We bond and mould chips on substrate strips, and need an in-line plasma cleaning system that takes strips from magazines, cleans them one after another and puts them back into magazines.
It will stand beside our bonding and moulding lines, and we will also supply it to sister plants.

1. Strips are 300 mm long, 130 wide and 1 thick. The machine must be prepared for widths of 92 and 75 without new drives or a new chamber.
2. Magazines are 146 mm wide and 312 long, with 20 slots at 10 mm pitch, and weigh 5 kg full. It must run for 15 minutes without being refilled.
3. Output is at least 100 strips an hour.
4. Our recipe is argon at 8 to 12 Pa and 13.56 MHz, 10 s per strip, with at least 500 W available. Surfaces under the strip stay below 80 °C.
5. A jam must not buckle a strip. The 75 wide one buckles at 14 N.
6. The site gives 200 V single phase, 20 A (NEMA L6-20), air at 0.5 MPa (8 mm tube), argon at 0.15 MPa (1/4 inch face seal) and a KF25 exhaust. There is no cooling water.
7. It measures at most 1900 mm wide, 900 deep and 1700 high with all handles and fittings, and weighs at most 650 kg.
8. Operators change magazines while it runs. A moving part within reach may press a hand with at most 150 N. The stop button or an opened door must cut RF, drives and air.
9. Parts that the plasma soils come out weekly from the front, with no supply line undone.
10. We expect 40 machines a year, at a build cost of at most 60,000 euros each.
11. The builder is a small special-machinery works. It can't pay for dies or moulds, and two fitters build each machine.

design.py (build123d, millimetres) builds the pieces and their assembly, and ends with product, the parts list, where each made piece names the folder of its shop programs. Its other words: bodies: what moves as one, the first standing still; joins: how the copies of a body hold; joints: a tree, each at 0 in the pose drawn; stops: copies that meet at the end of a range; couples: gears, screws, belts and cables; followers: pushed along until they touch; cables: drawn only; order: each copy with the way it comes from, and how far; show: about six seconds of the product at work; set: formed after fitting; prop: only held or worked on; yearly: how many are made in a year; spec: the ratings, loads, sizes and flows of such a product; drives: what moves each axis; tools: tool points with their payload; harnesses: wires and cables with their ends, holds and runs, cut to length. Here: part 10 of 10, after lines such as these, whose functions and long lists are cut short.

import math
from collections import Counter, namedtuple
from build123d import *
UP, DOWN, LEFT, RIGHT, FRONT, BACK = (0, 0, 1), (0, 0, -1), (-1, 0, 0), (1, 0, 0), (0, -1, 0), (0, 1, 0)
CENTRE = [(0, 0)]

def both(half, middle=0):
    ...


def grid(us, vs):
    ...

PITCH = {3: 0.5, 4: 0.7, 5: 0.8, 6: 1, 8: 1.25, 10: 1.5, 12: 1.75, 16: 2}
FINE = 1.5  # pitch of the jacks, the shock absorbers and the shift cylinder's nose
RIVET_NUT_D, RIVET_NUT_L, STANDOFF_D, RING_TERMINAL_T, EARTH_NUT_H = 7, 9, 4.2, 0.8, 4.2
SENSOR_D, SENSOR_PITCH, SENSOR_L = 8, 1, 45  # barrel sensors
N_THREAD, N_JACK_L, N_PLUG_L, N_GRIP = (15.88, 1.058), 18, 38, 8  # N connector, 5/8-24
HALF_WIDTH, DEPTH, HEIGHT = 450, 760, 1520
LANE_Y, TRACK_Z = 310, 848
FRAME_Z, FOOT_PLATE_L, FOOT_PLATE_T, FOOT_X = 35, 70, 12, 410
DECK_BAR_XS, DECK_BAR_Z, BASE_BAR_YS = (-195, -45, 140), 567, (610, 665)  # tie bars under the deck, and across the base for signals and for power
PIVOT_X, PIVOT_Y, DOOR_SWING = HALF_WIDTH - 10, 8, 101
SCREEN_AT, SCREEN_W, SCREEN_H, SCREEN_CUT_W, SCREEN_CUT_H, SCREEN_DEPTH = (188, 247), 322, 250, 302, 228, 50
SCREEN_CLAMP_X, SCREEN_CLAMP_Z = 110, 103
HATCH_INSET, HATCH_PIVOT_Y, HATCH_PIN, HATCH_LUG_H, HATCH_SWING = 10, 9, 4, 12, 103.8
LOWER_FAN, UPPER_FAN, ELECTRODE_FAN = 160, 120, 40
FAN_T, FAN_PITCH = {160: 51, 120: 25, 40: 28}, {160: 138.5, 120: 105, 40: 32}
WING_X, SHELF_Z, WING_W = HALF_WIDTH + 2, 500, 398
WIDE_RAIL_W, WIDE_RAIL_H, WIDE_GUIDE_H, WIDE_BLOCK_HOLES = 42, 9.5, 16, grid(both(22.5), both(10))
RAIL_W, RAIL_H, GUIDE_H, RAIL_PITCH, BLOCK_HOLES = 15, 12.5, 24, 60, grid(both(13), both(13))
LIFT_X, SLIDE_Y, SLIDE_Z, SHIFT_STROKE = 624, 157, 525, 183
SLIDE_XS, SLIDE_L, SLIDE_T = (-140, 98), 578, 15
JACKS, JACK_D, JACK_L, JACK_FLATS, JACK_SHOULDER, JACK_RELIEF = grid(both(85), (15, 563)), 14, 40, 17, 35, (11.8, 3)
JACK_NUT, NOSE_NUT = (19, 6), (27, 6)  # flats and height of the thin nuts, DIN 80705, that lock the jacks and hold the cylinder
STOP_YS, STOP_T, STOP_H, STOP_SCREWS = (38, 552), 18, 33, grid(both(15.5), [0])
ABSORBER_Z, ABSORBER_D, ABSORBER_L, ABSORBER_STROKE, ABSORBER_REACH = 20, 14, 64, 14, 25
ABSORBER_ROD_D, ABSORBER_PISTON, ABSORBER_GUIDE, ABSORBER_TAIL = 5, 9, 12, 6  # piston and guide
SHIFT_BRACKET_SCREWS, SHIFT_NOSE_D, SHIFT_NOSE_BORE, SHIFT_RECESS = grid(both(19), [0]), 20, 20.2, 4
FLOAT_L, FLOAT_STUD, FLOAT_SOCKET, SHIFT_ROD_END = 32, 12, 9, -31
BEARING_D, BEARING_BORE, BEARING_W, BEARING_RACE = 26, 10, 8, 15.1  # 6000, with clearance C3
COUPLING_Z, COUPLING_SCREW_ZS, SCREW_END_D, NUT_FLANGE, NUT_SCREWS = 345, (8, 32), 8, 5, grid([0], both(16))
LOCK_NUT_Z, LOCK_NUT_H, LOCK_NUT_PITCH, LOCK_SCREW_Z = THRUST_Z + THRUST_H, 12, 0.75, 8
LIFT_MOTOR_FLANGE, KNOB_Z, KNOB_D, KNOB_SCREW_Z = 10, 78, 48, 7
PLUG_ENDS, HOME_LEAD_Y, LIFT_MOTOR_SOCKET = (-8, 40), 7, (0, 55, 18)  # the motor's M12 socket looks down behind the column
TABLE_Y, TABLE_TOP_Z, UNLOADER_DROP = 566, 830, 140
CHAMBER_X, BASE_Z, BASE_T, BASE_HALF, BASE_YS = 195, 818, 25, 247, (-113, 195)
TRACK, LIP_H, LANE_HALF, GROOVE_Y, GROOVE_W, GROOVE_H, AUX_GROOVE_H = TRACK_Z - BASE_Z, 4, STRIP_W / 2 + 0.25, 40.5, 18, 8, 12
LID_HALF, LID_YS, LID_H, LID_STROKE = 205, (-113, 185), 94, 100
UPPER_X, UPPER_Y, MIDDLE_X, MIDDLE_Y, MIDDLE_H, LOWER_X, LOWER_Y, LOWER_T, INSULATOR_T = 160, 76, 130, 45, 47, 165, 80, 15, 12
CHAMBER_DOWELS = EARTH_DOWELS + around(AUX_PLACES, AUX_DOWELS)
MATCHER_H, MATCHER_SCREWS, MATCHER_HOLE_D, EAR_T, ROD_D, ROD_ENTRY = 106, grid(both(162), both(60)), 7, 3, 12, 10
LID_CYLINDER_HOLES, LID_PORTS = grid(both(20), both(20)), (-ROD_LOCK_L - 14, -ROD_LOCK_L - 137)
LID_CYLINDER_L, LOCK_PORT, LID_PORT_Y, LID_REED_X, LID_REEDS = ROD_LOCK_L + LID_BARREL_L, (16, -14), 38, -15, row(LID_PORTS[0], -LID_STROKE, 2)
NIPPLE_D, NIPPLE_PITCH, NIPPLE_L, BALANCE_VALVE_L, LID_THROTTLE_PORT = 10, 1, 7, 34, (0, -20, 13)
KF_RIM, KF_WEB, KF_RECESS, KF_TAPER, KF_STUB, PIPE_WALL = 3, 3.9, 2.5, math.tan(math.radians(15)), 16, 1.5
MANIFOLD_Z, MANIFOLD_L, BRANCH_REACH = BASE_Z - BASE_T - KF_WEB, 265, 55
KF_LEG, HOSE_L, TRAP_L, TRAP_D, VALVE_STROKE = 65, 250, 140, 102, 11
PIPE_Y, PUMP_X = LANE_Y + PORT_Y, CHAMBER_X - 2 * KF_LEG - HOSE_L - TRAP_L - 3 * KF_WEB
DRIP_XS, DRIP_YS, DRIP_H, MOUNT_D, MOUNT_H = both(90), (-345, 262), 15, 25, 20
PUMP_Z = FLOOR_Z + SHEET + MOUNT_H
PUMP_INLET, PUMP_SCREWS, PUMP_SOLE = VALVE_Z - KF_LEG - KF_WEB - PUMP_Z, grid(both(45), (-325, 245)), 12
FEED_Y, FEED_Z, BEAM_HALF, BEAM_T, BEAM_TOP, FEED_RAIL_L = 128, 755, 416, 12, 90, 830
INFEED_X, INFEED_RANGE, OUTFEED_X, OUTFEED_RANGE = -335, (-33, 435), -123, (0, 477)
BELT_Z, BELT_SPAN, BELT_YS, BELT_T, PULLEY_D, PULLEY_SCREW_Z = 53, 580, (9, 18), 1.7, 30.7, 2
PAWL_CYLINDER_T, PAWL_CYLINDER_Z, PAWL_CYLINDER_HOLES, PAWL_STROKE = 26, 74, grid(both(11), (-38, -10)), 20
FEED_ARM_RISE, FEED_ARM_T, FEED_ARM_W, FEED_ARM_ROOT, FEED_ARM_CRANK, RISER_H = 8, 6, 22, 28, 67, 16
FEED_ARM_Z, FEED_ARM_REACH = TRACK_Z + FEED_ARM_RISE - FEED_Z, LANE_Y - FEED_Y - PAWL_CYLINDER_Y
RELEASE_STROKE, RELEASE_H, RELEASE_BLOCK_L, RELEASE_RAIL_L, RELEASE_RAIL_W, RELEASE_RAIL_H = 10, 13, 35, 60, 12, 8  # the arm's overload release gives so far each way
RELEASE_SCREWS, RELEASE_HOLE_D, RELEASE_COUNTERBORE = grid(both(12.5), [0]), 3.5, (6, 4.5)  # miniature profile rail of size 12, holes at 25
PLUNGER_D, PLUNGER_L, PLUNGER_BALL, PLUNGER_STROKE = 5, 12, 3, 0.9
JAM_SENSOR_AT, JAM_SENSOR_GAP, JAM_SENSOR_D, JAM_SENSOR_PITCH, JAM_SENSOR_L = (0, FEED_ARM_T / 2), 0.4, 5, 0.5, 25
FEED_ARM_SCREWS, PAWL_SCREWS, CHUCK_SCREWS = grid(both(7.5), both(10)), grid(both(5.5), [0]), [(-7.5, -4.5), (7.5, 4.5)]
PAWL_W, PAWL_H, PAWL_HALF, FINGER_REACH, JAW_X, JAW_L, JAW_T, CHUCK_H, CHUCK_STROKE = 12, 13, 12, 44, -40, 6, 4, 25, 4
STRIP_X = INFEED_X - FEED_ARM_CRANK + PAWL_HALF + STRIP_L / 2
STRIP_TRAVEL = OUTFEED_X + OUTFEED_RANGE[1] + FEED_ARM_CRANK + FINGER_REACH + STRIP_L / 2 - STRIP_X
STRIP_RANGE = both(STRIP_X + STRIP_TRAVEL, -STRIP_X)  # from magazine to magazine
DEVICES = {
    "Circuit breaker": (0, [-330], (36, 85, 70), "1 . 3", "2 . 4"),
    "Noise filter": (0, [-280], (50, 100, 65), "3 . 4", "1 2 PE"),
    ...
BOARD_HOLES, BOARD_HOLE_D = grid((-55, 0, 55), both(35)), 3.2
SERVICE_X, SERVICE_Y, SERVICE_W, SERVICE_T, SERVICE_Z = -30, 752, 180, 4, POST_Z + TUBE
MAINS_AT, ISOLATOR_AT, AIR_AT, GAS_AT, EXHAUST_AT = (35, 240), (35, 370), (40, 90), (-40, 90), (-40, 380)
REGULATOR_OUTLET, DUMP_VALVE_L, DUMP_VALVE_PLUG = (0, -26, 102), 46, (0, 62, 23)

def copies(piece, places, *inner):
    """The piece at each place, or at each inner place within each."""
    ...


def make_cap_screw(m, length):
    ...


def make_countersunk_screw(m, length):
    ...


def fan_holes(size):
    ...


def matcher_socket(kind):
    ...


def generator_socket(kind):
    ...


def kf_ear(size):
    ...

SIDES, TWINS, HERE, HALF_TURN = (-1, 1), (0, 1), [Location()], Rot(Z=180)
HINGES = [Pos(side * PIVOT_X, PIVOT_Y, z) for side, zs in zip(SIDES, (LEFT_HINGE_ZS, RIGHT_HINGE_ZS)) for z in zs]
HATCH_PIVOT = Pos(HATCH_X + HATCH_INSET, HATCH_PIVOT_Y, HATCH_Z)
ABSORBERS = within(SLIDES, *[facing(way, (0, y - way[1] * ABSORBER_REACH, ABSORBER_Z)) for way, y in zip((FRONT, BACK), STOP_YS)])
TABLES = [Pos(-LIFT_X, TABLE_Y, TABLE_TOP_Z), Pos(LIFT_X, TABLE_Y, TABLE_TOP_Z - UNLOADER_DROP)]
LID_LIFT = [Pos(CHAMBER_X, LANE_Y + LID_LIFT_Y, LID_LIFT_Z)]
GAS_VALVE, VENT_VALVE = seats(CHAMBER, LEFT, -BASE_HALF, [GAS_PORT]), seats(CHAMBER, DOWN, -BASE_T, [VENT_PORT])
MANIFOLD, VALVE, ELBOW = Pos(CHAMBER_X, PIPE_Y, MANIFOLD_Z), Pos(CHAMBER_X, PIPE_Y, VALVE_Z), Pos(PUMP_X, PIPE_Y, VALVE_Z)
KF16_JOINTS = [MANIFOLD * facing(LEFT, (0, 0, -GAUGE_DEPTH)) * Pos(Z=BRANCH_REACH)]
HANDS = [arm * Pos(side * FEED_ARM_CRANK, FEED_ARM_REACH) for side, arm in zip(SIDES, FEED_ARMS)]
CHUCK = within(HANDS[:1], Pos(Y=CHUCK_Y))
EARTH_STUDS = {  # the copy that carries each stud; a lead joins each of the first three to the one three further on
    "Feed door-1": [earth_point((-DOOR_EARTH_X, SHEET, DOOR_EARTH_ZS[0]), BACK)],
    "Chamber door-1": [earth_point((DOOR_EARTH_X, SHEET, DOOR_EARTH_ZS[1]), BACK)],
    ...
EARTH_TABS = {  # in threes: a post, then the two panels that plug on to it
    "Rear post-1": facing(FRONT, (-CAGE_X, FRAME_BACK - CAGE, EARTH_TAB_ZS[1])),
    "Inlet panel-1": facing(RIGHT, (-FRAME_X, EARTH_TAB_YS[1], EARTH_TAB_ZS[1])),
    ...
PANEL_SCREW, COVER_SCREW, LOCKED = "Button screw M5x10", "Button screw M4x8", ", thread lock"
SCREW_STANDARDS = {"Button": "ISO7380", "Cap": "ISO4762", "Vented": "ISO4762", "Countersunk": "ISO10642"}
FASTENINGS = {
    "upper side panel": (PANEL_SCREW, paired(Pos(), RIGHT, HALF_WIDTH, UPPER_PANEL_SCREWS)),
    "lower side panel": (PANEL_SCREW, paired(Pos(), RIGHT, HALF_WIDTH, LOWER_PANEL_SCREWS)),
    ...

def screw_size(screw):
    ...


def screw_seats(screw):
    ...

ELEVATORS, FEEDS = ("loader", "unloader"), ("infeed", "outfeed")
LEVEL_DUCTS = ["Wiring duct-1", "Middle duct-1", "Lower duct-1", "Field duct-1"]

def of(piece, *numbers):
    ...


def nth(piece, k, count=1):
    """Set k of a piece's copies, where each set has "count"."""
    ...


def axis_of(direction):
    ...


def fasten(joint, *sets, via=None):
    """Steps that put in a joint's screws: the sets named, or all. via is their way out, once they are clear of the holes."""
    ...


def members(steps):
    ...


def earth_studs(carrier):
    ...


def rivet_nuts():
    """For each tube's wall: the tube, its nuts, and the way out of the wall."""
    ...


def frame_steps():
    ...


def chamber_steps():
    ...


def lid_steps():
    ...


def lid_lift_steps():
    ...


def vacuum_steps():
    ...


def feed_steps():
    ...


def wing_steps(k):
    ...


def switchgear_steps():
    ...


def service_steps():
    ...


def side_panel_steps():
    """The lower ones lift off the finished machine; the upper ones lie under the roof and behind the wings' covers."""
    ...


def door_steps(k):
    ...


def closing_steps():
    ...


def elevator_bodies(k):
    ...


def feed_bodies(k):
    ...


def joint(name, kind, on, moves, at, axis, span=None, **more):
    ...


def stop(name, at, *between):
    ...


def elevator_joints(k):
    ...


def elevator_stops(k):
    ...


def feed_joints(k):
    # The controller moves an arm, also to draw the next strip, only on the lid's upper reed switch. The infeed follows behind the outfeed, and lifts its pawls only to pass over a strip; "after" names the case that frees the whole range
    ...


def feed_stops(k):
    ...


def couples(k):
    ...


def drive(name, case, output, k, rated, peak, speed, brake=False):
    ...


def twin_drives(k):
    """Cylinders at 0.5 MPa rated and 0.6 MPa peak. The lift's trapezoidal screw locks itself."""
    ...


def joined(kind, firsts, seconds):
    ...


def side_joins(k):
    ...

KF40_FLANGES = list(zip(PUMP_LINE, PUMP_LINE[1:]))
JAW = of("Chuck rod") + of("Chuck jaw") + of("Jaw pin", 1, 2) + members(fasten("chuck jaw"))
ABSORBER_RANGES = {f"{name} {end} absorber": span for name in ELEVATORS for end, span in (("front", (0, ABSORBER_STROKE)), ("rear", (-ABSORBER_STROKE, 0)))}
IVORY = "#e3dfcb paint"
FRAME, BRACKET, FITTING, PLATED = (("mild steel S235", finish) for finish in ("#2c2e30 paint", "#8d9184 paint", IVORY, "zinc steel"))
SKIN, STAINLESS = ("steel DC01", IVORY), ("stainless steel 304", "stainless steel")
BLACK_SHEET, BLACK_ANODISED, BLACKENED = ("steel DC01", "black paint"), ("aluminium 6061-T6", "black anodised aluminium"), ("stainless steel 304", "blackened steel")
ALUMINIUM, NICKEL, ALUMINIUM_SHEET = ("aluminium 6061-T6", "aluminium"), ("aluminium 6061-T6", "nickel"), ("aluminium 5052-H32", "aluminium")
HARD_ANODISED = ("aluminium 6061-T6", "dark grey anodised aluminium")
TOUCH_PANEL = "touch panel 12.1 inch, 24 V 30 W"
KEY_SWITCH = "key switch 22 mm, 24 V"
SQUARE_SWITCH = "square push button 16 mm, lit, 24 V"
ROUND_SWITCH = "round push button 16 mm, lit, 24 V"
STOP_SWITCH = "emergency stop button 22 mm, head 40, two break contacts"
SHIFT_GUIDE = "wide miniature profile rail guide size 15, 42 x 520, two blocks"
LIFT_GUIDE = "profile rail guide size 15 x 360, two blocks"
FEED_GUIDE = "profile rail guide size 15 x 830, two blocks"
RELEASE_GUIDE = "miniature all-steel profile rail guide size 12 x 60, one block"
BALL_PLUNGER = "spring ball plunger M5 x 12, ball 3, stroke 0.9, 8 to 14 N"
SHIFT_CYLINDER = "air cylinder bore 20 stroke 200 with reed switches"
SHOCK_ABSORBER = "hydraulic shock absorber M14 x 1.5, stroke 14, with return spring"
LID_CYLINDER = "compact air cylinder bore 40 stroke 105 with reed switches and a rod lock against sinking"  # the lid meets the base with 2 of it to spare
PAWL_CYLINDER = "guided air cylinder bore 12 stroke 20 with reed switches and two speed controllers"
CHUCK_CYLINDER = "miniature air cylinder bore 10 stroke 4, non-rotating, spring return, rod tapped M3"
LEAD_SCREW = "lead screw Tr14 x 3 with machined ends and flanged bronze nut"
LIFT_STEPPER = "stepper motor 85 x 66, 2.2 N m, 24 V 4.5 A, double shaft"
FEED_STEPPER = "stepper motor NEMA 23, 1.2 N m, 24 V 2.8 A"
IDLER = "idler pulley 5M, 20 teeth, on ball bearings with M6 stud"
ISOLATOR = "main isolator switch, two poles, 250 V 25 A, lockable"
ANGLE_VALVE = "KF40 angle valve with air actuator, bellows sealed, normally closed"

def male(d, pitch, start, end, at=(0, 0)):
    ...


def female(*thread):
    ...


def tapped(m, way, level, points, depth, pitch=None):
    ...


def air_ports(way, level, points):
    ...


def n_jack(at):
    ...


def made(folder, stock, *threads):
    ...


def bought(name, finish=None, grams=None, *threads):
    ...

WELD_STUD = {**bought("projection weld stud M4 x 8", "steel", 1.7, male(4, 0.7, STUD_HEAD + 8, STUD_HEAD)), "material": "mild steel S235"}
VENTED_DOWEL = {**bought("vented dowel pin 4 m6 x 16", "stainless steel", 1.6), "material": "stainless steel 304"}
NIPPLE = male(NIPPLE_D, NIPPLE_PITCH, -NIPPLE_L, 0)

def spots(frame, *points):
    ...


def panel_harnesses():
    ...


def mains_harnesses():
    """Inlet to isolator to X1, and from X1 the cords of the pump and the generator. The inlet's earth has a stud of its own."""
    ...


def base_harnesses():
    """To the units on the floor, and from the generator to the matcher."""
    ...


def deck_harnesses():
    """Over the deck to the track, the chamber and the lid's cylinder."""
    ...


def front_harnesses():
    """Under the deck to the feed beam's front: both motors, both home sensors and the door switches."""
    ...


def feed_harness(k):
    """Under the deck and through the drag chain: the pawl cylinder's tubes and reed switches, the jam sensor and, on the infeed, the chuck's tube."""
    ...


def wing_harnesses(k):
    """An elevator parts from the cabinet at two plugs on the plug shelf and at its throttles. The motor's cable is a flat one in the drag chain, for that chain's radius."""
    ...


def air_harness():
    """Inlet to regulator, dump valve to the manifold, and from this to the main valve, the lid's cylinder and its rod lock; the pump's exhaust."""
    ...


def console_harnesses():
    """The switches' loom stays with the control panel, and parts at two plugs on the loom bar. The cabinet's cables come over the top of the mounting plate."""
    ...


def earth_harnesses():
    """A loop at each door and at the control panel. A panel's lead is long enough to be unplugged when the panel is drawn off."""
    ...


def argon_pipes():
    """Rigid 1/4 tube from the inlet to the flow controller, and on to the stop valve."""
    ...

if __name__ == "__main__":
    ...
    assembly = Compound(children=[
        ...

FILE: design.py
        *copies(make_cap_screw(8, 25), screw_seats("Cap screw M8x25")),  # Cap screw M8x25
        *copies(make_cap_screw(8, 30), screw_seats("Cap screw M8x30")),  # Cap screw M8x30
        *copies(make_cap_screw(8, 35), screw_seats("Cap screw M8x35")),  # Cap screw M8x35
        *copies(make_cap_screw(10, 25), screw_seats("Cap screw M10x25")),  # Cap screw M10x25
        *copies(make_countersunk_screw(3, 8), screw_seats("Countersunk screw M3x8" + LOCKED)),  # Countersunk screw M3x8, thread lock
        *copies(make_cap_screw(4, 8), screw_seats("Vented screw M4x8")),  # Vented screw M4x8
        *copies(make_cap_screw(4, 8), screw_seats("Vented screw M4x8, on lock washer")),  # Vented screw M4x8, on lock washer
        *copies(make_cap_screw(4, 20), screw_seats("Vented screw M4x20")),  # Vented screw M4x20
        *copies(make_cap_screw(6, 40), screw_seats("Vented screw M6x40")),  # Vented screw M6x40
    ])

product = {
    "name": "In-line plasma cleaning system",
    "yearly": 40,
    "pieces": {
        # Frame
        "Foot plate": made("foot_plate", FRAME, female(16, 2, 0, FOOT_PLATE_T)),
        "Base post": made("base_post", FRAME),
        "Base cross rail": made("base_cross_rail", FRAME),
        "Base side rail": made("base_side_rail", FRAME),
        "Floor plate": made("floor_plate", FRAME),
        "Deck": made("deck", FRAME),
        "Side filler": made("side_filler", FRAME),
        "Wing pad": made("wing_pad", FRAME),
        "Panel hook": made("panel_hook", FRAME),

        "Front post": made("front_post", FRAME),
        "Rear post": made("rear_post", FRAME),
        "Cage cross rail": made("cage_cross_rail", FRAME),
        "Cage side rail": made("cage_side_rail", FRAME),
        "Mullion": made("mullion", FRAME),
        "Catch plate": made("catch_plate", FRAME),
        "Roof spacer": made("roof_spacer", FRAME),
        "Deck bar": made("deck_bar", FRAME),
        "Base bar": made("base_bar", FRAME),
        "Plug shelf": made("plug_shelf", FRAME),
        "Tie rail": made("tie_rail", FRAME),
        "Loom bar": made("loom_bar", FRAME),
        "Rivet nut": {**bought("rivet nut M5, flush head, knurled, grip 2", "zinc steel", 1.5, female(5, PITCH[5], 0, RIVET_NUT_L)), "set": True},
        "Base rivet nut": {**bought("rivet nut M5, flush head, knurled, grip 3", "zinc steel", 1.5, female(5, PITCH[5], 0, RIVET_NUT_L)), "set": True},
        "Levelling foot": bought("levelling foot M16 x 80, pad 40", "zinc steel", 230, male(16, 2, 80, 18)),
        "Foot nut": bought("ISO4032 M16"),
        # Cabinet skin
        "Inlet panel": made("inlet_panel", SKIN),
        "Outlet panel": made("outlet_panel", SKIN),
        "Strip guard": made("strip_guard", STAINLESS),
        "Lower side panel": made("lower_side_panel", SKIN),
        "Upper rear panel": made("upper_rear_panel", SKIN),
        "Lower rear panel": made("lower_rear_panel", SKIN),
        "Lower fan": bought("axial fan 160 x 51 with plug, 24 V 15 W", "black paint", 760, *tapped(4, UP, 0, fan_holes(LOWER_FAN), FAN_T[LOWER_FAN])),
        "Upper fan": bought("axial fan 120 x 25 with plug, 24 V 5 W", "black plastic", 190, *tapped(4, UP, 0, fan_holes(UPPER_FAN), FAN_T[UPPER_FAN])),
        "Roof": made("roof", SKIN),
        "Front panel": made("front_panel", SKIN),
        "Hatch": made("hatch", SKIN),
        "Hatch lug": made("hatch_lug", FITTING),
        "Hatch pin": bought("ISO2338 4x20"),
        "Hatch stop": made("hatch_stop", FITTING),
        "Hatch magnet": bought("MAGNET 10x3"),
        "Feed door": made("feed_door", SKIN),
        "Chamber door": made("chamber_door", SKIN),
        "Window": made("window", ("acrylic", "#4a1410 clear")),
        "Hinge arm": made("hinge_arm", PLATED),
        "Hinge block": made("hinge_block", FITTING),
        "Hinge pin": bought("ISO2338 6x28"),
        "Weld stud": WELD_STUD,
        "Stud nut": bought("ISO4032 M4"),
        "Magnet catch": bought("magnet catch 40 N", "black plastic", 35),
        "Door switch": bought("coded magnetic interlock switch 24 V, two channels", "red plastic", 30),
        "Door actuator": bought("coded magnet for an interlock", "red plastic", 15),
        # Control panel
        "Control panel": made("control_panel", SKIN),
        "Panel lug": made("panel_lug", FITTING),
        "Console bar": made("console_bar", FITTING),
        "Switch plate": made("switch_plate", ("aluminium 5052-H32", "#a9a99c paint")),
        "Touch panel": bought(TOUCH_PANEL, "#23262d plastic", 2800, *tapped(4, UP, -SCREEN_DEPTH, grid(both(SCREEN_CLAMP_X), both(SCREEN_CLAMP_Z)), 10)),
        "Touch screen": bought(TOUCH_PANEL, "#4b5563 plastic", 200),
        "Screen clamp": bought("fixing bracket for a touch panel", "zinc steel", 20),
        "Key switch": bought(KEY_SWITCH, "black plastic", 45, male(22, 1, -12, 0)),
        "Key barrel": bought(KEY_SWITCH, "chrome", 15),
        "Square switch": bought(SQUARE_SWITCH, "black plastic", 12, male(16, 1, -12, 0)),
        "Off button": bought(SQUARE_SWITCH, "#c8ccd6 plastic", 2),
        "On button": bought(SQUARE_SWITCH, "#0e6b4b plastic", 2),
        "Round switch": bought(ROUND_SWITCH, "black plastic", 12, male(16, 1, -12, 0)),
        "Round button": bought(ROUND_SWITCH, "#18b04e plastic", 2),
        "Emergency stop": bought(STOP_SWITCH, "black plastic", 50, male(22, 1, -12, 0)),
        "Emergency stop button": bought(STOP_SWITCH, "#e2564f plastic", 15),
        "Stop plate": bought("backing plate for a stop button, 22 hole", "#c2a51c plastic", 4),
        "Switch nut 22": bought("ring nut M22 x 1", "black plastic", 3, female(22, 1, 0, 6)),
        "Switch nut 16": bought("ring nut M16 x 1", "black plastic", 2, female(16, 1, 0, 6)),
        # Wings
        "Wing shelf": made("wing_shelf", BRACKET),
        "Wing gusset": made("wing_gusset", BRACKET),
        "Wing flange": made("wing_flange", BRACKET),
        "Left wing cover": made("left_wing_cover", SKIN),
        "Right wing cover": made("right_wing_cover", SKIN),
        "Cover ledge": made("cover_ledge", SKIN),
        "Front cover tab": made("front_cover_tab", SKIN),
        "Cover tab": made("cover_tab", SKIN),
        "Left wing pan": made("left_wing_pan", SKIN),
        "Right wing pan": made("right_wing_pan", SKIN),
        "Left hood": made("left_hood", SKIN),
        "Right hood": made("right_hood", SKIN),
        "Hood end": made("hood_end", SKIN),
        "Access plate": made("access_plate", SKIN),
        "Clinch nut": bought("CLINCH M5"),
        "Clinch nut M3": {"bought": "CLINCH M3", "finish": IVORY},
        "Cable clip": {**bought("self-adhesive cable clip 26 x 15", "grey plastic", 2), "material": "PA6"},
        "Tie mount": {**bought("self-adhesive cable tie mount 19 x 19", "grey plastic", 1), "material": "PA6"},
        # Magazine shifts
        "Slide base": made("slide_base", ALUMINIUM, *[female(JACK_D, FINE, 0, -SLIDE_T, at) for at in JACKS]),
        "Jack bush": made("jack_bush", ("stainless steel 303", "stainless steel"), male(JACK_D, FINE, 0, JACK_SHOULDER - JACK_RELIEF[1])),
        "Jack nut": bought("thin lock nut DIN 80705 M14 x 1.5", "stainless steel", 8, female(JACK_D, FINE, 0, JACK_NUT[1])),
        "Shift rail": bought(SHIFT_GUIDE, "steel", 1450),
        "Shift block": bought(SHIFT_GUIDE, "steel", 150, *tapped(4, DOWN, WIDE_GUIDE_H, WIDE_BLOCK_HOLES, 5.5)),
        "Stop block": made("stop_block", ALUMINIUM, *tapped(ABSORBER_D, BACK, -STOP_T / 2, [(0, ABSORBER_Z)], STOP_T, FINE)),
        "Shock absorber": bought(SHOCK_ABSORBER, "blackened steel", 57, male(ABSORBER_D, FINE, 0, ABSORBER_L - ABSORBER_TAIL)),
        "Absorber rod": bought(SHOCK_ABSORBER, "chrome", 8),
        "Absorber nut": bought("ISO4035 M14x1.5"),
        "Cylinder bracket": made("cylinder_bracket", ALUMINIUM),
        "Cylinder nut": bought("thin lock nut DIN 80705 M20 x 1.5", "zinc steel", 16, female(SHIFT_NOSE_D, FINE, 0, NOSE_NUT[1])),
        "Shift cylinder": bought(SHIFT_CYLINDER, "stainless steel", 260, male(SHIFT_NOSE_D, FINE, -15, 0)),
        "Shift rod": bought(SHIFT_CYLINDER, "chrome", 110, male(8, PITCH[8], SHIFT_ROD_END, SHIFT_ROD_END + 15)),
        "Floating joint": bought("floating joint M8 for a piston rod", "zinc steel", 50, male(8, PITCH[8], -FLOAT_STUD, 5), female(8, PITCH[8], FLOAT_L, FLOAT_L - FLOAT_SOCKET)),
        "Knuckle": made("knuckle", PLATED),
        "Speed controller": bought("in-line air speed controller for 4 tube", "black plastic", 15),  # they meter the air in, and let it out freely
        "Chain tray": made("chain_tray", STAINLESS),
        "Clinch nut M4": bought("CLINCH M4"),  # the hardened kind, for stainless sheet
        "Drag chain": bought("drag chain 40 x 15, pitch 20, radius 31", "black plastic", 230),
        "Saddle": made("saddle", ALUMINIUM),
        "Drive lug": made("drive_lug", ALUMINIUM),
        "Chain arm": made("chain_arm", STAINLESS),
        # Lift columns
        "Column foot": made("column_foot", ALUMINIUM),
        "Column back": made("column_back", ALUMINIUM),
        "Left cheek": made("left_cheek", ALUMINIUM),
        "Right cheek": made("right_cheek", ALUMINIUM),
        "Column head": made("column_head", ALUMINIUM),
        "Column cover": made("column_cover", STAINLESS),
        "Bumper": bought("stop buffer 15 x 20 with M5 stud", "black plastic", 8, male(5, 0.8, -10, 0)),
        "Lift rail": bought(LIFT_GUIDE, "steel", 430),
        "Lift block": bought(LIFT_GUIDE, "steel", 200, *tapped(4, DOWN, GUIDE_H, BLOCK_HOLES, 7.5)),
        "Bearing block": made("bearing_block", ALUMINIUM),
        "Bearing cap": made("bearing_cap", STAINLESS),
        "Coupling guard": made("coupling_guard", BLACK_SHEET),
        "Bearing outer ring": bought("BEARING 6000"),
        "Bearing inner ring": bought("BEARING 6000"),
        "Bearing nut": bought("precision lock nut M10 x 0.75 for a set screw", "blackened steel", 16, female(BEARING_BORE, LOCK_NUT_PITCH, 0, LOCK_NUT_H), *tapped(4, BACK, -10, [(0, LOCK_SCREW_Z)], 5)),
        "Lead screw": bought(LEAD_SCREW, "steel", 340, male(BEARING_BORE, LOCK_NUT_PITCH, LOCK_NUT_Z + LOCK_NUT_H, LOCK_NUT_Z)),
        "Lead nut": bought(LEAD_SCREW, "bronze", 85),
        "Coupling": bought("disc coupling 32 x 40, bores 8 and 14", "aluminium", 70, *tapped(4, BACK, -16, grid([0], COUPLING_SCREW_ZS), 12)),
        "Lift motor": bought(LIFT_STEPPER, "black paint", 1640),
        "Lift motor shaft": bought(LIFT_STEPPER, "steel", 160),
        "Hand knob": bought("fluted knob 48 with steel bush, bore 14", "black plastic", 50, *tapped(4, BACK, -13, [(0, KNOB_SCREW_Z)], 6)),
        "Set screw": bought("ISO4026 M4x6"),
        "Plug bracket": made("plug_bracket", BLACK_SHEET),
        "Sensor plug": bought("round panel connector with plug, 4 poles", "#1f5fd0 plastic", 25, male(10, 0.75, PLUG_ENDS[0], 0)),
        "Plug nut": bought("ISO4035 M10x0.75"),
        "Home sensor": bought("inductive home sensor, all metals, range 5, 24 V", "black plastic", 20),
        "Slider": made("slider", ALUMINIUM),
        # Magazine tables
        "Table arm": made("table_arm", ALUMINIUM),
        "Arm dowel": bought("ISO2338 5x45"),
        "Table back plate": made("table_back_plate", ALUMINIUM),
        "Table rib": made("table_rib", ALUMINIUM),
        "Magazine table": made("magazine_table", ALUMINIUM),
        "Divider": made("divider", ALUMINIUM),
        "Magazine fence": made("magazine_fence", ALUMINIUM),
        "Fence clip": made("fence_clip", STAINLESS),
        "Magazine stop": made("magazine_stop", STAINLESS),
        "Corner plate": made("corner_plate", STAINLESS),
        "Divider plate": made("divider_plate", STAINLESS),
        # Chamber
        "Chamber stand": made("chamber_stand", ALUMINIUM),
        "Chamber base": made("chamber_base", NICKEL),
        "Insulator": made("insulator", ("PTFE", "white plastic")),
        "Lower electrode": made("lower_electrode", NICKEL, female(6, 1, -LOWER_T, 9 - LOWER_T)),
        "Sight target": made("sight_target", BLACK_ANODISED),
        "Middle electrode": made("middle_electrode", NICKEL),
        "Upper electrode": made("upper_electrode", HARD_ANODISED),  # only alumina faces the ions; its recess and the earth rail's sole are left bare, to carry the RF
        "Earth rail": made("earth_rail", HARD_ANODISED),
        "Auxiliary rail": made("auxiliary_rail", ALUMINIUM),
        "Insulating bush": made("insulating_bush", ("PEEK", "#b9a583 plastic")),
        "Stack washer": {"bought": "ISO7089 M6", "finish": "stainless steel"},
        "Lock washer": {**bought("conical lock washer DIN 6796 M4, stainless", "stainless steel", 0.4), "material": "stainless steel 304"},
        "Chamber dowel": VENTED_DOWEL,
        "Electrode dowel": VENTED_DOWEL,
        "Track dowel": bought("ISO2338 4x16"),
        "Insulator seal": {**bought("O-ring 234 x 4 FKM", "black rubber", 17), "material": "rubber FKM"},
        "Lid seal": {**bought("O-ring 409 x 4 FKM", "black rubber", 30), "material": "rubber FKM"},
        "RF rod": made("rf_rod", ("copper", "silver"), male(6, 1, 8, 2)),
        "Shield box": made("shield_box", (ALUMINIUM_SHEET[0], "nickel")),
        "Fan nut": bought("CLINCH M3"),
        "Matcher nut": bought("CLINCH M5"),
        "Electrode fan": bought("twin axial fan module 80 x 40 x 28 with plug and stall signal, 14 l/s at 200 Pa, 24 V 13 W", "black plastic", 110),
        "Air guide": made("air_guide", ("PTFE", "white plastic")),
        "Electrode sensor": bought("infrared temperature sensor M8 x 1 with switching output, opens at 80 C, 24 V", "stainless steel", 15, male(SENSOR_D, SENSOR_PITCH, 7 - SENSOR_L, 0)),
        "Lid": made("lid", NICKEL),
        "Liner": made("liner", ALUMINIUM_SHEET),
        "Viewport seal": {"bought": "ORING 14x2", "material": "rubber FKM"},
        "Viewport glass": made("viewport_glass", ("quartz glass", "clear")),
        "Viewport flange": made("viewport_flange", STAINLESS),
        "Port screen": made("port_screen", STAINLESS),
        "Thermostat": bought("disc thermostat with ears, opens at 80 C, 24 V 1 A", "black plastic", 6),
        "RF matcher": bought("automatic RF matching unit 13.56 MHz 600 W, with a bare mounting flange and a spring contact socket", "aluminium", 5000, n_jack(matcher_socket("N"))),
        "RF generator": bought("RF generator 13.56 MHz 600 W, air cooled, 200 V 1100 W", "grey paint", 12000, n_jack(generator_socket("N"))),
        "RF plug": bought("N plug 50 ohm, crimp type for RG-213", "nickel", 35, female(*N_THREAD, 0, N_GRIP)),
        # Lid lift
        "Lift post": made("lift_post", ALUMINIUM),
        "Lift bridge": made("lift_bridge", ALUMINIUM),
        "Ball bushing": bought("flanged linear ball bushing 25 x 40 x 112", "steel", 620),
        "Lid cylinder": bought(LID_CYLINDER, "aluminium", 1020, *tapped(6, DOWN, 0, LID_CYLINDER_HOLES, 14), *air_ports(FRONT, LID_PORT_Y, grid([0], LID_PORTS))),
        "Lid breather": bought("sintered air silencer M10 x 1", "brass", 10, NIPPLE),
        "Lid balance valve": bought("air counterbalance valve with free return, set to 0.07 MPa, M10 x 1", "aluminium", 55, NIPPLE, *air_ports(DOWN, BALANCE_VALVE_L, CENTRE)),
        "Lid speed controller": bought("dual air speed controller M10 x 1 for 6 tube", "black plastic", 30, NIPPLE),
        "Lid buffer": bought("buffer ring 25 x 36 x 4", "black plastic", 2.5),
        "Lid rod": bought(LID_CYLINDER, "chrome", 310, *tapped(8, DOWN, 0, CENTRE, 16)),
        "Lid shaft": made("lid_shaft", ("hardened shaft steel", "steel")),
        "Stop washer": bought("shaft end washer 9 x 36 x 5", "zinc steel", 37),
        "Crosshead": made("crosshead", ALUMINIUM),
        "Rod sleeve": made("rod_sleeve", ("stainless steel 303", "stainless steel")),
        "Lid hook": made("lid_hook", ALUMINIUM),
        # Vacuum line
        "Manifold tube": made("manifold_tube", STAINLESS),
        "Manifold flange": made("manifold_flange", STAINLESS),
        "Manifold branch": made("manifold_branch", STAINLESS),
        "KF40 ring": bought("KF40 centring ring with FKM O-ring", "stainless steel", 16),
        "KF16 ring": bought("KF16 centring ring with FKM O-ring", "stainless steel", 6),
        "KF40 clamp half": bought("half of a bolted KF40 clamp", "aluminium", 45, *tapped(5, BACK, 1, [(-kf_ear(40), 0)], 8)),
        "KF16 clamp half": bought("half of a bolted KF16 clamp", "aluminium", 22, *tapped(5, BACK, 1, [(-kf_ear(16), 0)], 8)),
        "Port clamp half": bought("half of a KF40 bulkhead clamp", "aluminium", 35),
        "Vacuum gauge": bought("capacitance gauge 133 Pa, KF16, 24 V 1 W", "stainless steel", 300),
        "Vent valve": bought("solenoid vent valve with filter, flange mounted, 24 V 4 W", "stainless steel", 250),
        "Gas valve": bought("solenoid gas stop valve, flange mounted, inlet face seal 1/4, 24 V 4 W", "stainless steel", 170),
        "Valve seal": {"bought": "ORING 10x1.5", "material": "rubber FKM"},
        "Main valve": bought(ANGLE_VALVE, "aluminium", 1100),
        "Main valve poppet": bought(ANGLE_VALVE, "stainless steel", 150),
        "Foreline hose": bought("stainless bellows hose KF40 x 250 with two tie rods", "stainless steel", 600),
        "Foreline trap": bought("molecular sieve foreline trap KF40, in line", "stainless steel", 1100),
        "Foreline elbow": bought("stainless elbow KF40", "stainless steel", 240),
        "Vacuum pump": bought("two-stage rotary vane pump 30 m3/h with oil and mist filter, 200 V 750 W", "#56606b paint", 34000),
        "Drip tray": made("drip_tray", STAINLESS),
        "Pump mount": bought("vibration mount 25 x 20, M8 stud and socket in steel discs", "black plastic", 30, male(8, 1.25, -12, 0), female(8, 1.25, MOUNT_H, MOUNT_H - 10)),
        # Strip feed
        "Feed beam": made("feed_beam", BLACK_ANODISED),
        "Feed rail": bought(FEED_GUIDE, "steel", 1000),
        "Feed block": bought(FEED_GUIDE, "steel", 200, *tapped(4, DOWN, GUIDE_H, BLOCK_HOLES, 7.5)),
        "Feed stop pin": bought("ISO2338 8x30"),
        "Rail dowel": bought("ISO2338 4x16"),
        "Feed home sensor": bought("inductive sensor M8 x 1 with M8 socket, all metals, range 2, 24 V", "stainless steel", 15, male(SENSOR_D, SENSOR_PITCH, 7 - SENSOR_L, 0)),
        "Strip sensor": bought("diffuse photoelectric sensor M8 x 1 with M8 socket, range 50, 24 V", "stainless steel", 15, male(SENSOR_D, SENSOR_PITCH, 7 - SENSOR_L, 0)),
        "Sensor nut": bought("ISO4035 M8x1"),
        "Inlet sensor bracket": made("inlet_sensor_bracket", STAINLESS),
        "Outlet sensor bracket": made("outlet_sensor_bracket", STAINLESS),
        "Magazine sensor": bought("flat convergent photoelectric sensor, top beam, range 2 to 15, 24 V", "light grey plastic", 5),
        "Overhang sensor": bought("flat diffuse photoelectric sensor, narrow side beam, range 60, 24 V", "light grey plastic", 5),
        "Feed motor": bought(FEED_STEPPER, "black paint", 770),
        "Feed motor shaft": bought(FEED_STEPPER, "steel", 32),
        "Drive pulley": bought("timing pulley 5M, 20 teeth, bore 8", "aluminium", 35, *tapped(4, BACK, -10, [(0, PULLEY_SCREW_Z)], 6)),
        "Idler stud": bought(IDLER, "steel", 22, male(6, 1, -BEAM_T - 8, 0)),
        "Idler pulley": bought(IDLER, "aluminium", 35),
        "Idler nut": bought("ISO4032 M6"),
        "Feed belt": {**bought("timing belt 5M, 9 wide, 1260 long", "black rubber", 45), "material": "rubber CR"},
        "Feed carriage": made("feed_carriage", ALUMINIUM),
        "Belt bracket": made("belt_bracket", ALUMINIUM),
        "Belt clamp": made("belt_clamp", ALUMINIUM),
        "Belt guard": made("belt_guard", BLACK_SHEET),
        "Chain hanger": made("chain_hanger", STAINLESS),
        "Infeed chain": bought("drag chain 24 x 15, pitch 20, radius 38, bend at the left", "black plastic", 70),
        "Outfeed chain": bought("drag chain 24 x 15, pitch 20, radius 38, bend at the right", "black plastic", 70),
        "Pawl cylinder": bought(PAWL_CYLINDER, "aluminium", 190),
        "Pawl cylinder plate": bought(PAWL_CYLINDER, "steel", 110, *tapped(3, DOWN, FEED_ARM_Z - RISER_H - PAWL_CYLINDER_Z, RELEASE_SCREWS, 7)),
        "Arm riser": made("arm_riser", ALUMINIUM),
        "Release rail": bought(RELEASE_GUIDE, "steel", 39),
        "Release block": bought(RELEASE_GUIDE, "steel", 50, *tapped(3, DOWN, RELEASE_H, FEED_ARM_SCREWS, 5)),
        "Ball plunger": bought(BALL_PLUNGER, "stainless steel", 1.2, male(PLUNGER_D, PITCH[PLUNGER_D], 0, -PLUNGER_L)),
        "Plunger ball": bought(BALL_PLUNGER, "chrome", 0.1),
        "Jam sensor": bought("inductive sensor M5 x 0.5, all metals, range 0.8, 24 V", "stainless steel", 4, male(JAM_SENSOR_D, JAM_SENSOR_PITCH, 0, JAM_SENSOR_L - 5)),
        "Feed arm": made("feed_arm", BLACKENED),
        "Infeed pawl": made("infeed_pawl", STAINLESS),
        "Outfeed pawl": made("outfeed_pawl", STAINLESS),
        "Chuck cylinder": bought(CHUCK_CYLINDER, "aluminium", 22),
        "Chuck rod": bought(CHUCK_CYLINDER, "steel", 7, *tapped(3, UP, -FEED_ARM_T, CENTRE, 6)),
        "Chuck jaw": made("chuck_jaw", BLACKENED),
        "Jaw pin": bought("hardened dowel pin 5 h6 x 36", "steel", 5.5),
        "Jaw bushing": bought("sealed linear ball bushing 5 x 10 x 29", "steel", 11),
        "Track stand": made("track_stand", BLACK_ANODISED),
        "Track rail": made("track_rail", BLACK_ANODISED),
        "Strip": {**bought("substrate strip 130 x 300 x 1", "#1d6b3c plastic", 75), "prop": True},
        # Switchgear and services
        "Middle post": made("middle_post", FRAME),
        "Service plate": made("service_plate", FRAME),
        "Mounting plate": made("mounting_plate", ALUMINIUM_SHEET),
        "Mounting rail": bought("top-hat rail 35 x 7.5 x 750", "zinc steel", 270),
        "Wiring duct": bought("slotted wiring duct 40 x 64 x 760", "grey plastic", 230),
        "Middle duct": bought("slotted wiring duct 40 x 64 x 760, with fingers broken out over the controller", "grey plastic", 225),
        "Lower duct": bought("slotted wiring duct 40 x 64 x 760, with fingers broken out over the terminals", "grey plastic", 215),
        "Field duct": bought("slotted wiring duct 40 x 64 x 760, with fingers broken out", "grey plastic", 220),
        "Riser duct": bought("slotted wiring duct 40 x 64 x 440", "grey plastic", 135),
        "Duct cover": bought("cover for a wiring duct 40 x 760", "grey plastic", 70),
        "Riser cover": bought("cover for a wiring duct 40 x 440", "grey plastic", 40),
        "Grommet": {**bought("grommet for a 44 hole, bore 36", "black rubber", 5), "material": "rubber EPDM"},
        "Deck grommet": {**bought("long-neck grommet for a 56 hole in 16 plate, bore 48", "black rubber", 16), "material": "rubber EPDM"},
        "Circuit breaker": bought("earth leakage circuit breaker, two poles, 250 V 20 A", "light grey plastic", 220),
        "Circuit protector": bought("miniature circuit breaker, two poles, 250 V 10 A", "light grey plastic", 200),
        "Noise filter": bought("mains filter 250 V 20 A", "grey plastic", 350),
        "Contactor": bought("contactor 250 V 18 A, coil 24 V 3 W", "dark grey plastic", 350),
        "Power supply": bought("power supply 200 V to 24 V 240 W", "grey plastic", 900),
        "Safety relay": bought("safety relay 24 V 2 W, two channels", "yellow plastic", 190),
        "Safety contactor": bought("safety contactor, three poles and a mirror contact, 250 V 25 A, coil 24 V 3 W", "dark grey plastic", 380),
        "DC protector": bought("circuit breaker for 24 V DC, two ways, 8 A and 2 A", "light grey plastic", 200),
        "Fuse block": bought("fuse terminal block with 0 V terminals, nine ways, fuses 5 x 20, seven T1.25 A and two T2 A, 24 V", "dark grey plastic", 170),
        "Stepper driver": bought("stepper driver 24 V 4.5 A", "black plastic", 280),
        "Controller": bought("programmable controller 24 V 15 W, four pulse axes, analogue inputs and two analogue outputs", "dark grey plastic", 750),
        "Terminal strip": bought("multi-tier terminal block, 18 columns with earth terminals on the rail, 250 V 32 A", "light grey plastic", 480),
        "Sensor terminal": bought("sensor terminal unit, 24 ways of three tiers with bridged 24 V and 0 V, and a socket for the controller, 2 A", "light grey plastic", 250),
        "Distribution block": bought("bridged terminal block for 24 V and 0 V, 24 ways, 24 A", "blue plastic", 260),
        "Interface board": made("interface_board", ("FR4", "green")),
        "Standoff": bought("STANDOFF M3x16"),
        "Earth stud": WELD_STUD,
        "Earth tab": {**bought("weld-on earth terminal with two blades 6.3 x 0.8", "copper", 1.1), "material": "mild steel S235"},
        "Earth nut": bought("all-metal self-locking nut DIN 980 M4", "zinc steel", 0.9, female(4, 0.7, 0, EARTH_NUT_H)),  # tightens on a ring terminal
        "Valve manifold": bought("manifold of eight solenoid air valves: two 5/3 with exhaust centre, three 5/2 with two coils and three 3/2 with spring return, 24 V 1 W each, the fifth valve on a regulator set to 0.25 MPa", "light grey plastic", 780),
        "Main isolator": bought(ISOLATOR, "yellow plastic", 70, male(22, 1, -12, 0)),
        "Isolator handle": bought(ISOLATOR, "red plastic", 18),
        "Isolator contacts": bought("clip-on contact block of the main switch, two poles, 250 V 25 A", "dark grey plastic", 95),
        "Mains inlet": bought("mains inlet plug NEMA L6-20P, flanged, 250 V 20 A", "white plastic", 110),
        "Air inlet": bought("lockable 3/2 air shut-off hand valve, bulkhead mounted, push-in for 8 tube", "nickel", 90, male(14, 1.5, -20, 0)),
        "Gas inlet": bought("bulkhead union, face seal 1/4 male, 316L", "stainless steel", 48, male(14, 1.5, -20, 0), male(14.29, 1.411, 16.9, 6)),
        "Gas inlet cap": bought("cap for a 1/4 face seal, 316L", "stainless steel", 30, female(14.29, 1.411, 8, 21.7)),
        "Inlet nut": bought("ISO4035 M14x1.5"),
        "Exhaust port": bought("KF25 bulkhead hose adapter", "aluminium", 45, male(27, 1.5, -20, 0)),
        "Exhaust nut": bought("lock nut M27 x 1.5", "zinc steel", 32, female(27, 1.5, 0, 8)),
        "Air regulator": bought("air filter regulator with gauge, pressure switch 24 V and foot, 0.5 MPa", "grey paint", 450, *air_ports(BACK, REGULATOR_OUTLET[1], [REGULATOR_OUTLET[::2]])),
        "Dump valve": bought("3/2 solenoid air dump valve with soft start and silencer, spring return, 24 V 2 W", "grey paint", 260, NIPPLE),
        "Mass flow controller": bought("mass flow controller, argon 50 sccm, 24 V 4 W", "stainless steel", 900),
        **{screw: {"bought": f"{SCREW_STANDARDS[screw.split()[0]]} {screw_size(screw)}", "finish": "stainless steel"} for screw, _ in FASTENINGS.values()},
    },
    "bodies": {
        "frame": of("Deck"),
        "feed door": members(door_steps(0)),
        "chamber door": members(door_steps(1)),
        "hatch": of("Hatch"),
        "lid": members(lid_steps() + fasten("crosshead") + fasten("stop washers")) + of("Lid rod") + of("Rod sleeve") + of("Lid shaft", 1, 2) + of("Stop washer", 1, 2) + of("Lid buffer", 1, 2),
        "poppet": of("Main valve poppet"),
        "jaw": JAW,
        "strip": of("Strip"),
        **{name: nth("Absorber rod", n) for n, name in enumerate(ABSORBER_RANGES)},
        **feed_bodies(0), **feed_bodies(1), **elevator_bodies(0), **elevator_bodies(1),
    },
    "joins": [
        *side_joins(0), *side_joins(1),
        *[[nut, tube, "crimp"] for tube, nuts, _ in rivet_nuts() for nut in nuts],
        *joined("weld", of("Base cross rail", 1), of("Base side rail", 1, 4)),
        *joined("weld", of("Mullion"), of("Cage cross rail", 1, 3) + of("Catch plate")),
        *joined("weld", of("Control panel"), nth("Panel lug", 0, 4) + of("Console bar")),
        *joined("weld", nth("Deck bar", 0, len(DECK_BAR_XS)), of("Base cross rail", 4, 5)),
        *joined("weld", of("Loom bar"), of("Front post") + of("Middle post")),
        *joined("weld", of("Front panel"), of("Hatch stop")),
        *joined("weld", of("Manifold tube"), of("Manifold flange", 1, 2) + of("Manifold branch")),  # TIG
        *joined("press", nth("Feed stop pin", 0, 4) + nth("Rail dowel", 0, 3), of("Feed beam")),
        *joined("press", nth("Chamber dowel", 0, len(CHAMBER_DOWELS)), of("Chamber base")),
        *joined("press", of("Electrode dowel", 1, 2) + of("Sight target"), of("Lower electrode")),
        *joined("press", of("Track dowel", 1, 2), of("Auxiliary rail")),
        *joined("press", of("Jaw pin", 1, 2), of("Chuck jaw")),
        *joined("glue", of("Jaw bushing", 1, 2), of("Feed arm")),  # with retaining compound
        *[join for k in TWINS for join in joined("glue", nth("Lid buffer", k), nth("Stop washer", k))],
        *joined("weld", of("Service plate"), of("Base cross rail", 3, 5)),
        *[[stud, on, "weld"] for on in EARTH_STUDS for stud in of("Earth stud", *earth_studs(on))],
        *[[f"Earth tab-{n}", on, "weld"] for n, on in enumerate(EARTH_TABS, 1)],
        *joined("press", nth("Standoff", 0, len(BOARD_HOLES)), of("Mounting plate")),
        *joined("press", of("Fan nut", 1, 2) + nth("Matcher nut", 0, len(MATCHER_SCREWS)), of("Shield box")),
        *[join for k in TWINS for join in joined("press", nth("Clinch nut M4", k, 2), nth("Chain tray", k))],
        *joined("clamp", of("Isolator contacts"), of("Main isolator")),
        *[[f"Duct cover-{k + 1}", duct, "snap"] for k, duct in enumerate(LEVEL_DUCTS)],
        *[[f"{name}-{k + 1}", f"Mounting rail-{rail + 1}", "snap"] for name, (rail, xs, *_) in DEVICES.items() for k in range(len(xs))],
        *[join for k, flanges in enumerate(KF40_FLANGES) for join in joined("clamp", nth("KF40 clamp half", k, 2), flanges)],
        *joined("clamp", of("KF16 clamp half", 1, 2), of("Manifold branch") + of("Vacuum gauge")),
        *joined("snap", of("Lid seal"), of("Chamber base")),
        *joined("glue", of("Touch screen"), of("Touch panel")),
        *joined("glue", of("Hatch magnet"), of("Hatch stop")),
        *joined("glue", of("Strip guard"), of("Inlet panel")),  # by adhesive film
        *joined("glue", of("Cable clip", 1, 2), of("Right wing cover")),
        *joined("glue", of("Tie mount"), of("Control panel")),
    ],

    "joints": [
        joint("feed door", "hinge", "frame", "feed door", HINGES[0], DOWN, (0, DOOR_SWING), lifts_off=True, holds_by=of("Magnet catch", 1) + of("Feed door")),
        joint("chamber door", "hinge", "frame", "chamber door", HINGES[2], UP, (0, DOOR_SWING), lifts_off=True, holds_by=of("Magnet catch", 2) + of("Chamber door")),
        joint("hatch", "hinge", "frame", "hatch", HATCH_PIVOT, DOWN, (0, HATCH_SWING), holds_by=of("Hatch magnet") + of("Hatch")),
        joint("lid", "slide", "frame", "lid", LID_LIFT[0], UP, (0, LID_STROKE)),
        joint("main valve", "slide", "frame", "poppet", VALVE, DOWN, (0, VALVE_STROKE)),
        *feed_joints(0), *feed_joints(1),
        joint("chuck", "slide", "infeed arm", "jaw", CHUCK[0], DOWN, (0, CHUCK_STROKE)),
        # The strip only lies on the track, and the chuck and the pawls move it; the magazines are the user's and are left out
        joint("strip", "slide", "frame", "strip", Pos(STRIP_X, LANE_Y, TRACK_Z), RIGHT, STRIP_RANGE, lifts_off=True, comes_out=True,
              after={"lid": LID_STROKE, "infeed pawl": PAWL_STROKE, "outfeed pawl": PAWL_STROKE}),
        *elevator_joints(0), *elevator_joints(1),
        *[joint(name, "slide", "frame", name, at, axis_of(at.z_axis.direction), span) for at, (name, span) in zip(ABSORBERS, ABSORBER_RANGES.items())],
    ],
    "stops": [
        stop("feed door", 0, of("Feed door"), of("Magnet catch", 1)), stop("feed door", DOOR_SWING, of("Feed door"), of("Hinge arm", 1)),
        stop("chamber door", 0, of("Chamber door"), of("Magnet catch", 2)), stop("chamber door", DOOR_SWING, of("Chamber door"), of("Hinge arm", 3)),
        stop("hatch", 0, of("Hatch"), of("Hatch stop")), stop("hatch", HATCH_SWING, of("Hatch"), of("Front panel")),
        stop("lid", 0, of("Lid"), of("Chamber base")), stop("lid", LID_STROKE, of("Lid buffer"), of("Ball bushing")),
        *[stop("main valve", at, of("Main valve poppet"), of("Main valve")) for at in (0, VALVE_STROKE)],
        *[stop("chuck", at, of("Chuck rod"), of("Chuck cylinder")) for at in (0, CHUCK_STROKE)],
        *feed_stops(0), *feed_stops(1), *elevator_stops(0), *elevator_stops(1),
        *[stop(name, at, nth("Absorber rod", n), nth("Shock absorber", n)) for n, (name, span) in enumerate(ABSORBER_RANGES.items()) for at in span],
    ],
    "couples": couples(0) + couples(1),
    "followers": [{"joint": name, "between": nth("Absorber rod", n) + nth("Saddle", n // 2), "toward": -1} for n, name in enumerate(ABSORBER_RANGES)]
    + [{"joint": f"{name} detent", "between": nth("Plunger ball", k) + nth("Feed arm", k), "toward": 1} for k, name in enumerate(FEEDS)],
    "drives": [
        drive("lid", "Lid cylinder", "Lid rod", 0, 310, 330, 100, brake=True),  # at 0.25 MPa, so that the rising lid can't hurt a hand
        drive("main valve", "Main valve", "Main valve poppet", 0, 400, 480, 50),
        drive("chuck", "Chuck cylinder", "Chuck rod", 0, 30, 40, 40),
        *twin_drives(0), *twin_drives(1),
    ],
    "tools": [
        *[{"on": nth("Magazine table", k)[0], "at": tuple((TABLES[k] * Pos(Y=LANE_Y - TABLE_Y)).position), "payload_kg": 10} for k in TWINS],
        {"on": "Upper electrode-1", "at": [CHAMBER_X, LANE_Y, TRACK_Z], "payload_kg": 0.2},
        *[{"on": f"{name.capitalize()} pawl-1", "at": tuple((hand * Pos(0, -GROOVE_Y, -FEED_ARM_RISE)).position), "payload_kg": 0.2} for name, hand in zip(FEEDS, HANDS)],
    ],
    # Mains, 200 V single phase 12 A: inlet, isolator, X1:mains, 20 A earth leakage breaker Q1, filter Z1, then F3 to the power supply G1 (1.5 A), and through the safety contactors K4 and K5
    # to F1 and contactor K1 for the pump (4.5 A, Pump cord) and to F2 and contactor K2 for the RF generator (6 A, Generator cord). The wires are 4 mm2 behind Q1, and 1.5 mm2 behind the 10 A of F1 to F3.
    # The inlet's earth goes to a stud of its own on the frame, and from a second stud to X1, the mounting plate, the chamber, the cords and the 0 V. Each door and panel has a lead to the frame.
    # 24 V 10 A from G1 through X2: by F4 the safety relay K3 (2 A) and the drives (8 A, 1.5 mm2), by F5 all else. They take 5.3 A, and 9.3 A with two axes running, the most that A1 allows.
    # F5 has a 2 A fuse each for the controller A1 (1.1 A) and the touch panel (1.3 A), and a 1.25 A fuse for each thin lead: the interface board A2 (0.3 A), the sensor terminal X3 (0.3 A), the upper fan (0.2 A),
    # the lower fan (0.6 A, X1:fan), the electrode's fans (0.5 A, X1:cooling) and, from the drives' bus, the dump valve (0.1 A, X1:dump) and A1's outputs to the valve manifold Y1 (0.4 A, A1:coils).
    # K3's inputs are the stop button (K3:stop) and the two door switches in series (X1:door_1, door_2), each on two channels. It drops K2, the gas valve, and K4 and K5, and resets only if both of these have opened.
    # K4 and K5 in series cut the pump, the generator, the dump valve, Y1 and the four stepper drivers:
    # T1 loader and T2 unloader (4.5 A), T3 outfeed and T4 infeed (2.8 A). Each motor's screened cable, 0.75 mm2, starts on its driver and passes no terminal.
    # The dump valve then lets the air off. The shifts' valves go to their exhaust centre, so that the elevators stop and can be pushed by hand; the main valve shuts (Y1:A4) and the lid's rod lock grips (Y1:A8).
    # Air only lifts the lid (Y1:A3), at 0.25 MPa from the regulator under its valve. It sinks at 100 mm/s by its weight of 185 N, less 88 N from the balance valve and 25 N of friction, and the vacuum draws it tight.
    # A1 works the gas and vent valves (X1:gas, vent) and reads the panel's switches (A1:panel), the stall signal of the electrode's fans and, each on a way of X3,
    # the home, strip, magazine, overhang and jam sensors, the reed switches and the air's pressure switch. The touch panel talks to it by Ethernet (A1:screen).
    # A2 feeds the gauge and the flow controller (X1:gauge, flow), and lets A1 turn on the RF (X1:rf_control) only with the lid shut (X1:lid),
    # the electrode and the base under 80 C (X1:electrode, thermostat) and 3 to 30 Pa in the chamber.
    # The infrared switch is first in that loop: it takes its 24 V from A2 and its 0 V from X2.
    # It reads the electrode on its black target; the thermostat guards only the base. A1 also ends the RF at its set time, or if a fan stalls.
    # A1's analogue outputs, 0 to 10 V, set the argon flow (through A2) and the generator's power (A1:rf_power).
    # RF, 600 W: generator, 50 ohm cable, matcher, rod, and back by base and shield box to the matcher's flange; the generator feeds the matcher's motors.
    # The electrode takes half of it and sheds 5.6 W/K: 18 K over the cabinet's air with RF for 10 s in 30, 54 K without a pause.
    # Air, 0.5 MPa: lockable inlet valve, regulator, dump valve, Y1, six cylinders, of which the lid's gets 0.25 MPa, and the main valve.
    # Argon, 0.15 MPa: inlet, flow controller, gas valve, base, the earth rail's jets, across the strip to the port. The pump draws 4 l/s there, so 20 to 30 sccm give 8 to 12 Pa.
    "harnesses": [*panel_harnesses(), *mains_harnesses(), *base_harnesses(), *deck_harnesses(), *front_harnesses(), feed_harness(0), feed_harness(1), air_harness(),
                  *wing_harnesses(0), *wing_harnesses(1), *console_harnesses(), *earth_harnesses()],
    "cables": argon_pipes(),
    "order": frame_steps() + vacuum_steps() + chamber_steps() + lid_lift_steps() + feed_steps() + switchgear_steps() + service_steps() + side_panel_steps() + wing_steps(0) + wing_steps(1) + closing_steps(),
    "show": [
        {"move": {"feed door": 90, "chamber door": 90, "loader lift": -120, "unloader lift": 120}, "seconds": 0.9},
        {"move": {"lid": LID_STROKE}, "seconds": 0.4},
        {"move": {"outfeed": OUTFEED_RANGE[1], "infeed": INFEED_RANGE[1], "strip": INFEED_RANGE[1]}, "seconds": 0.9},
        {"move": {"infeed pawl": PAWL_STROKE, "outfeed pawl": PAWL_STROKE}, "seconds": 0.2},
        {"move": {"infeed": 0, "outfeed": 0}, "seconds": 0.6},
        {"move": {"infeed pawl": 0, "outfeed pawl": 0, "lid": 0}, "seconds": 0.5},
        {"move": {"main valve": VALVE_STROKE, "loader shift": SHIFT_STROKE, "unloader shift": SHIFT_STROKE, "loader lift": -10}, "seconds": 0.8},
        {"move": {"main valve": 0, "infeed": INFEED_RANGE[0]}, "seconds": 0.5},
        {"move": {"chuck": CHUCK_STROKE, "lid": LID_STROKE}, "seconds": 0.4},
        {"move": {"outfeed": OUTFEED_RANGE[1] + INFEED_RANGE[1] - STRIP_TRAVEL}, "seconds": 0.2},
        {"move": {"outfeed": OUTFEED_RANGE[1], "strip": STRIP_TRAVEL}, "seconds": 0.8},
    ],
    "spec": {
        "size": [2 * (WING_X + WING_W), DEPTH + 50, HEIGHT],  # with the stop button and the rear fittings
        "grams": 500000,
        "volts": 200, "watts": 2000, "bar": 5, "mbar": 0.02,
        "vacuum": ["Chamber base-1", "Lid-1", "Lower electrode-1", "Insulator-1", "Manifold tube-1"],
        "meets": ["Ar plasma"],
        "loads": [{"on": f"Magazine table-{k + 1}", "newtons": 100} for k in TWINS] + [{"on": "Lid-1", "newtons": 10900, "way": DOWN}],  # two full magazines; 1 bar within the lid's seal
        "flows": [{"of": "argon", "bar": 1, "in": spots(GAS_VALVE[0], (0, 0, -5))[0], "out": [PUMP_X, PIPE_Y, PUMP_Z + PUMP_INLET - 10], "open": {"main valve": VALVE_STROKE}, "shut": {"main valve": 0}}],
        "mates": [
            ["Chamber base-1", "KF40 port", [CHAMBER_X, PIPE_Y, BASE_Z - BASE_T], DOWN],
            ["Manifold flange-2", "KF40 flange", [CHAMBER_X, PIPE_Y, MANIFOLD_Z - MANIFOLD_L], DOWN],
            ["Gas inlet-1", "face seal 1/4 male", [SERVICE_X + GAS_AT[0], SERVICE_Y + 21.7, SERVICE_Z + GAS_AT[1]], BACK],
            ["Exhaust port-1", "KF25 flange", [SERVICE_X + EXHAUST_AT[0], SERVICE_Y + 14 + KF_STUB, SERVICE_Z + EXHAUST_AT[1]], BACK],
            ["Manifold branch-1", "KF16 flange", tuple(KF16_JOINTS[0].position), LEFT],
        ],
    },
}
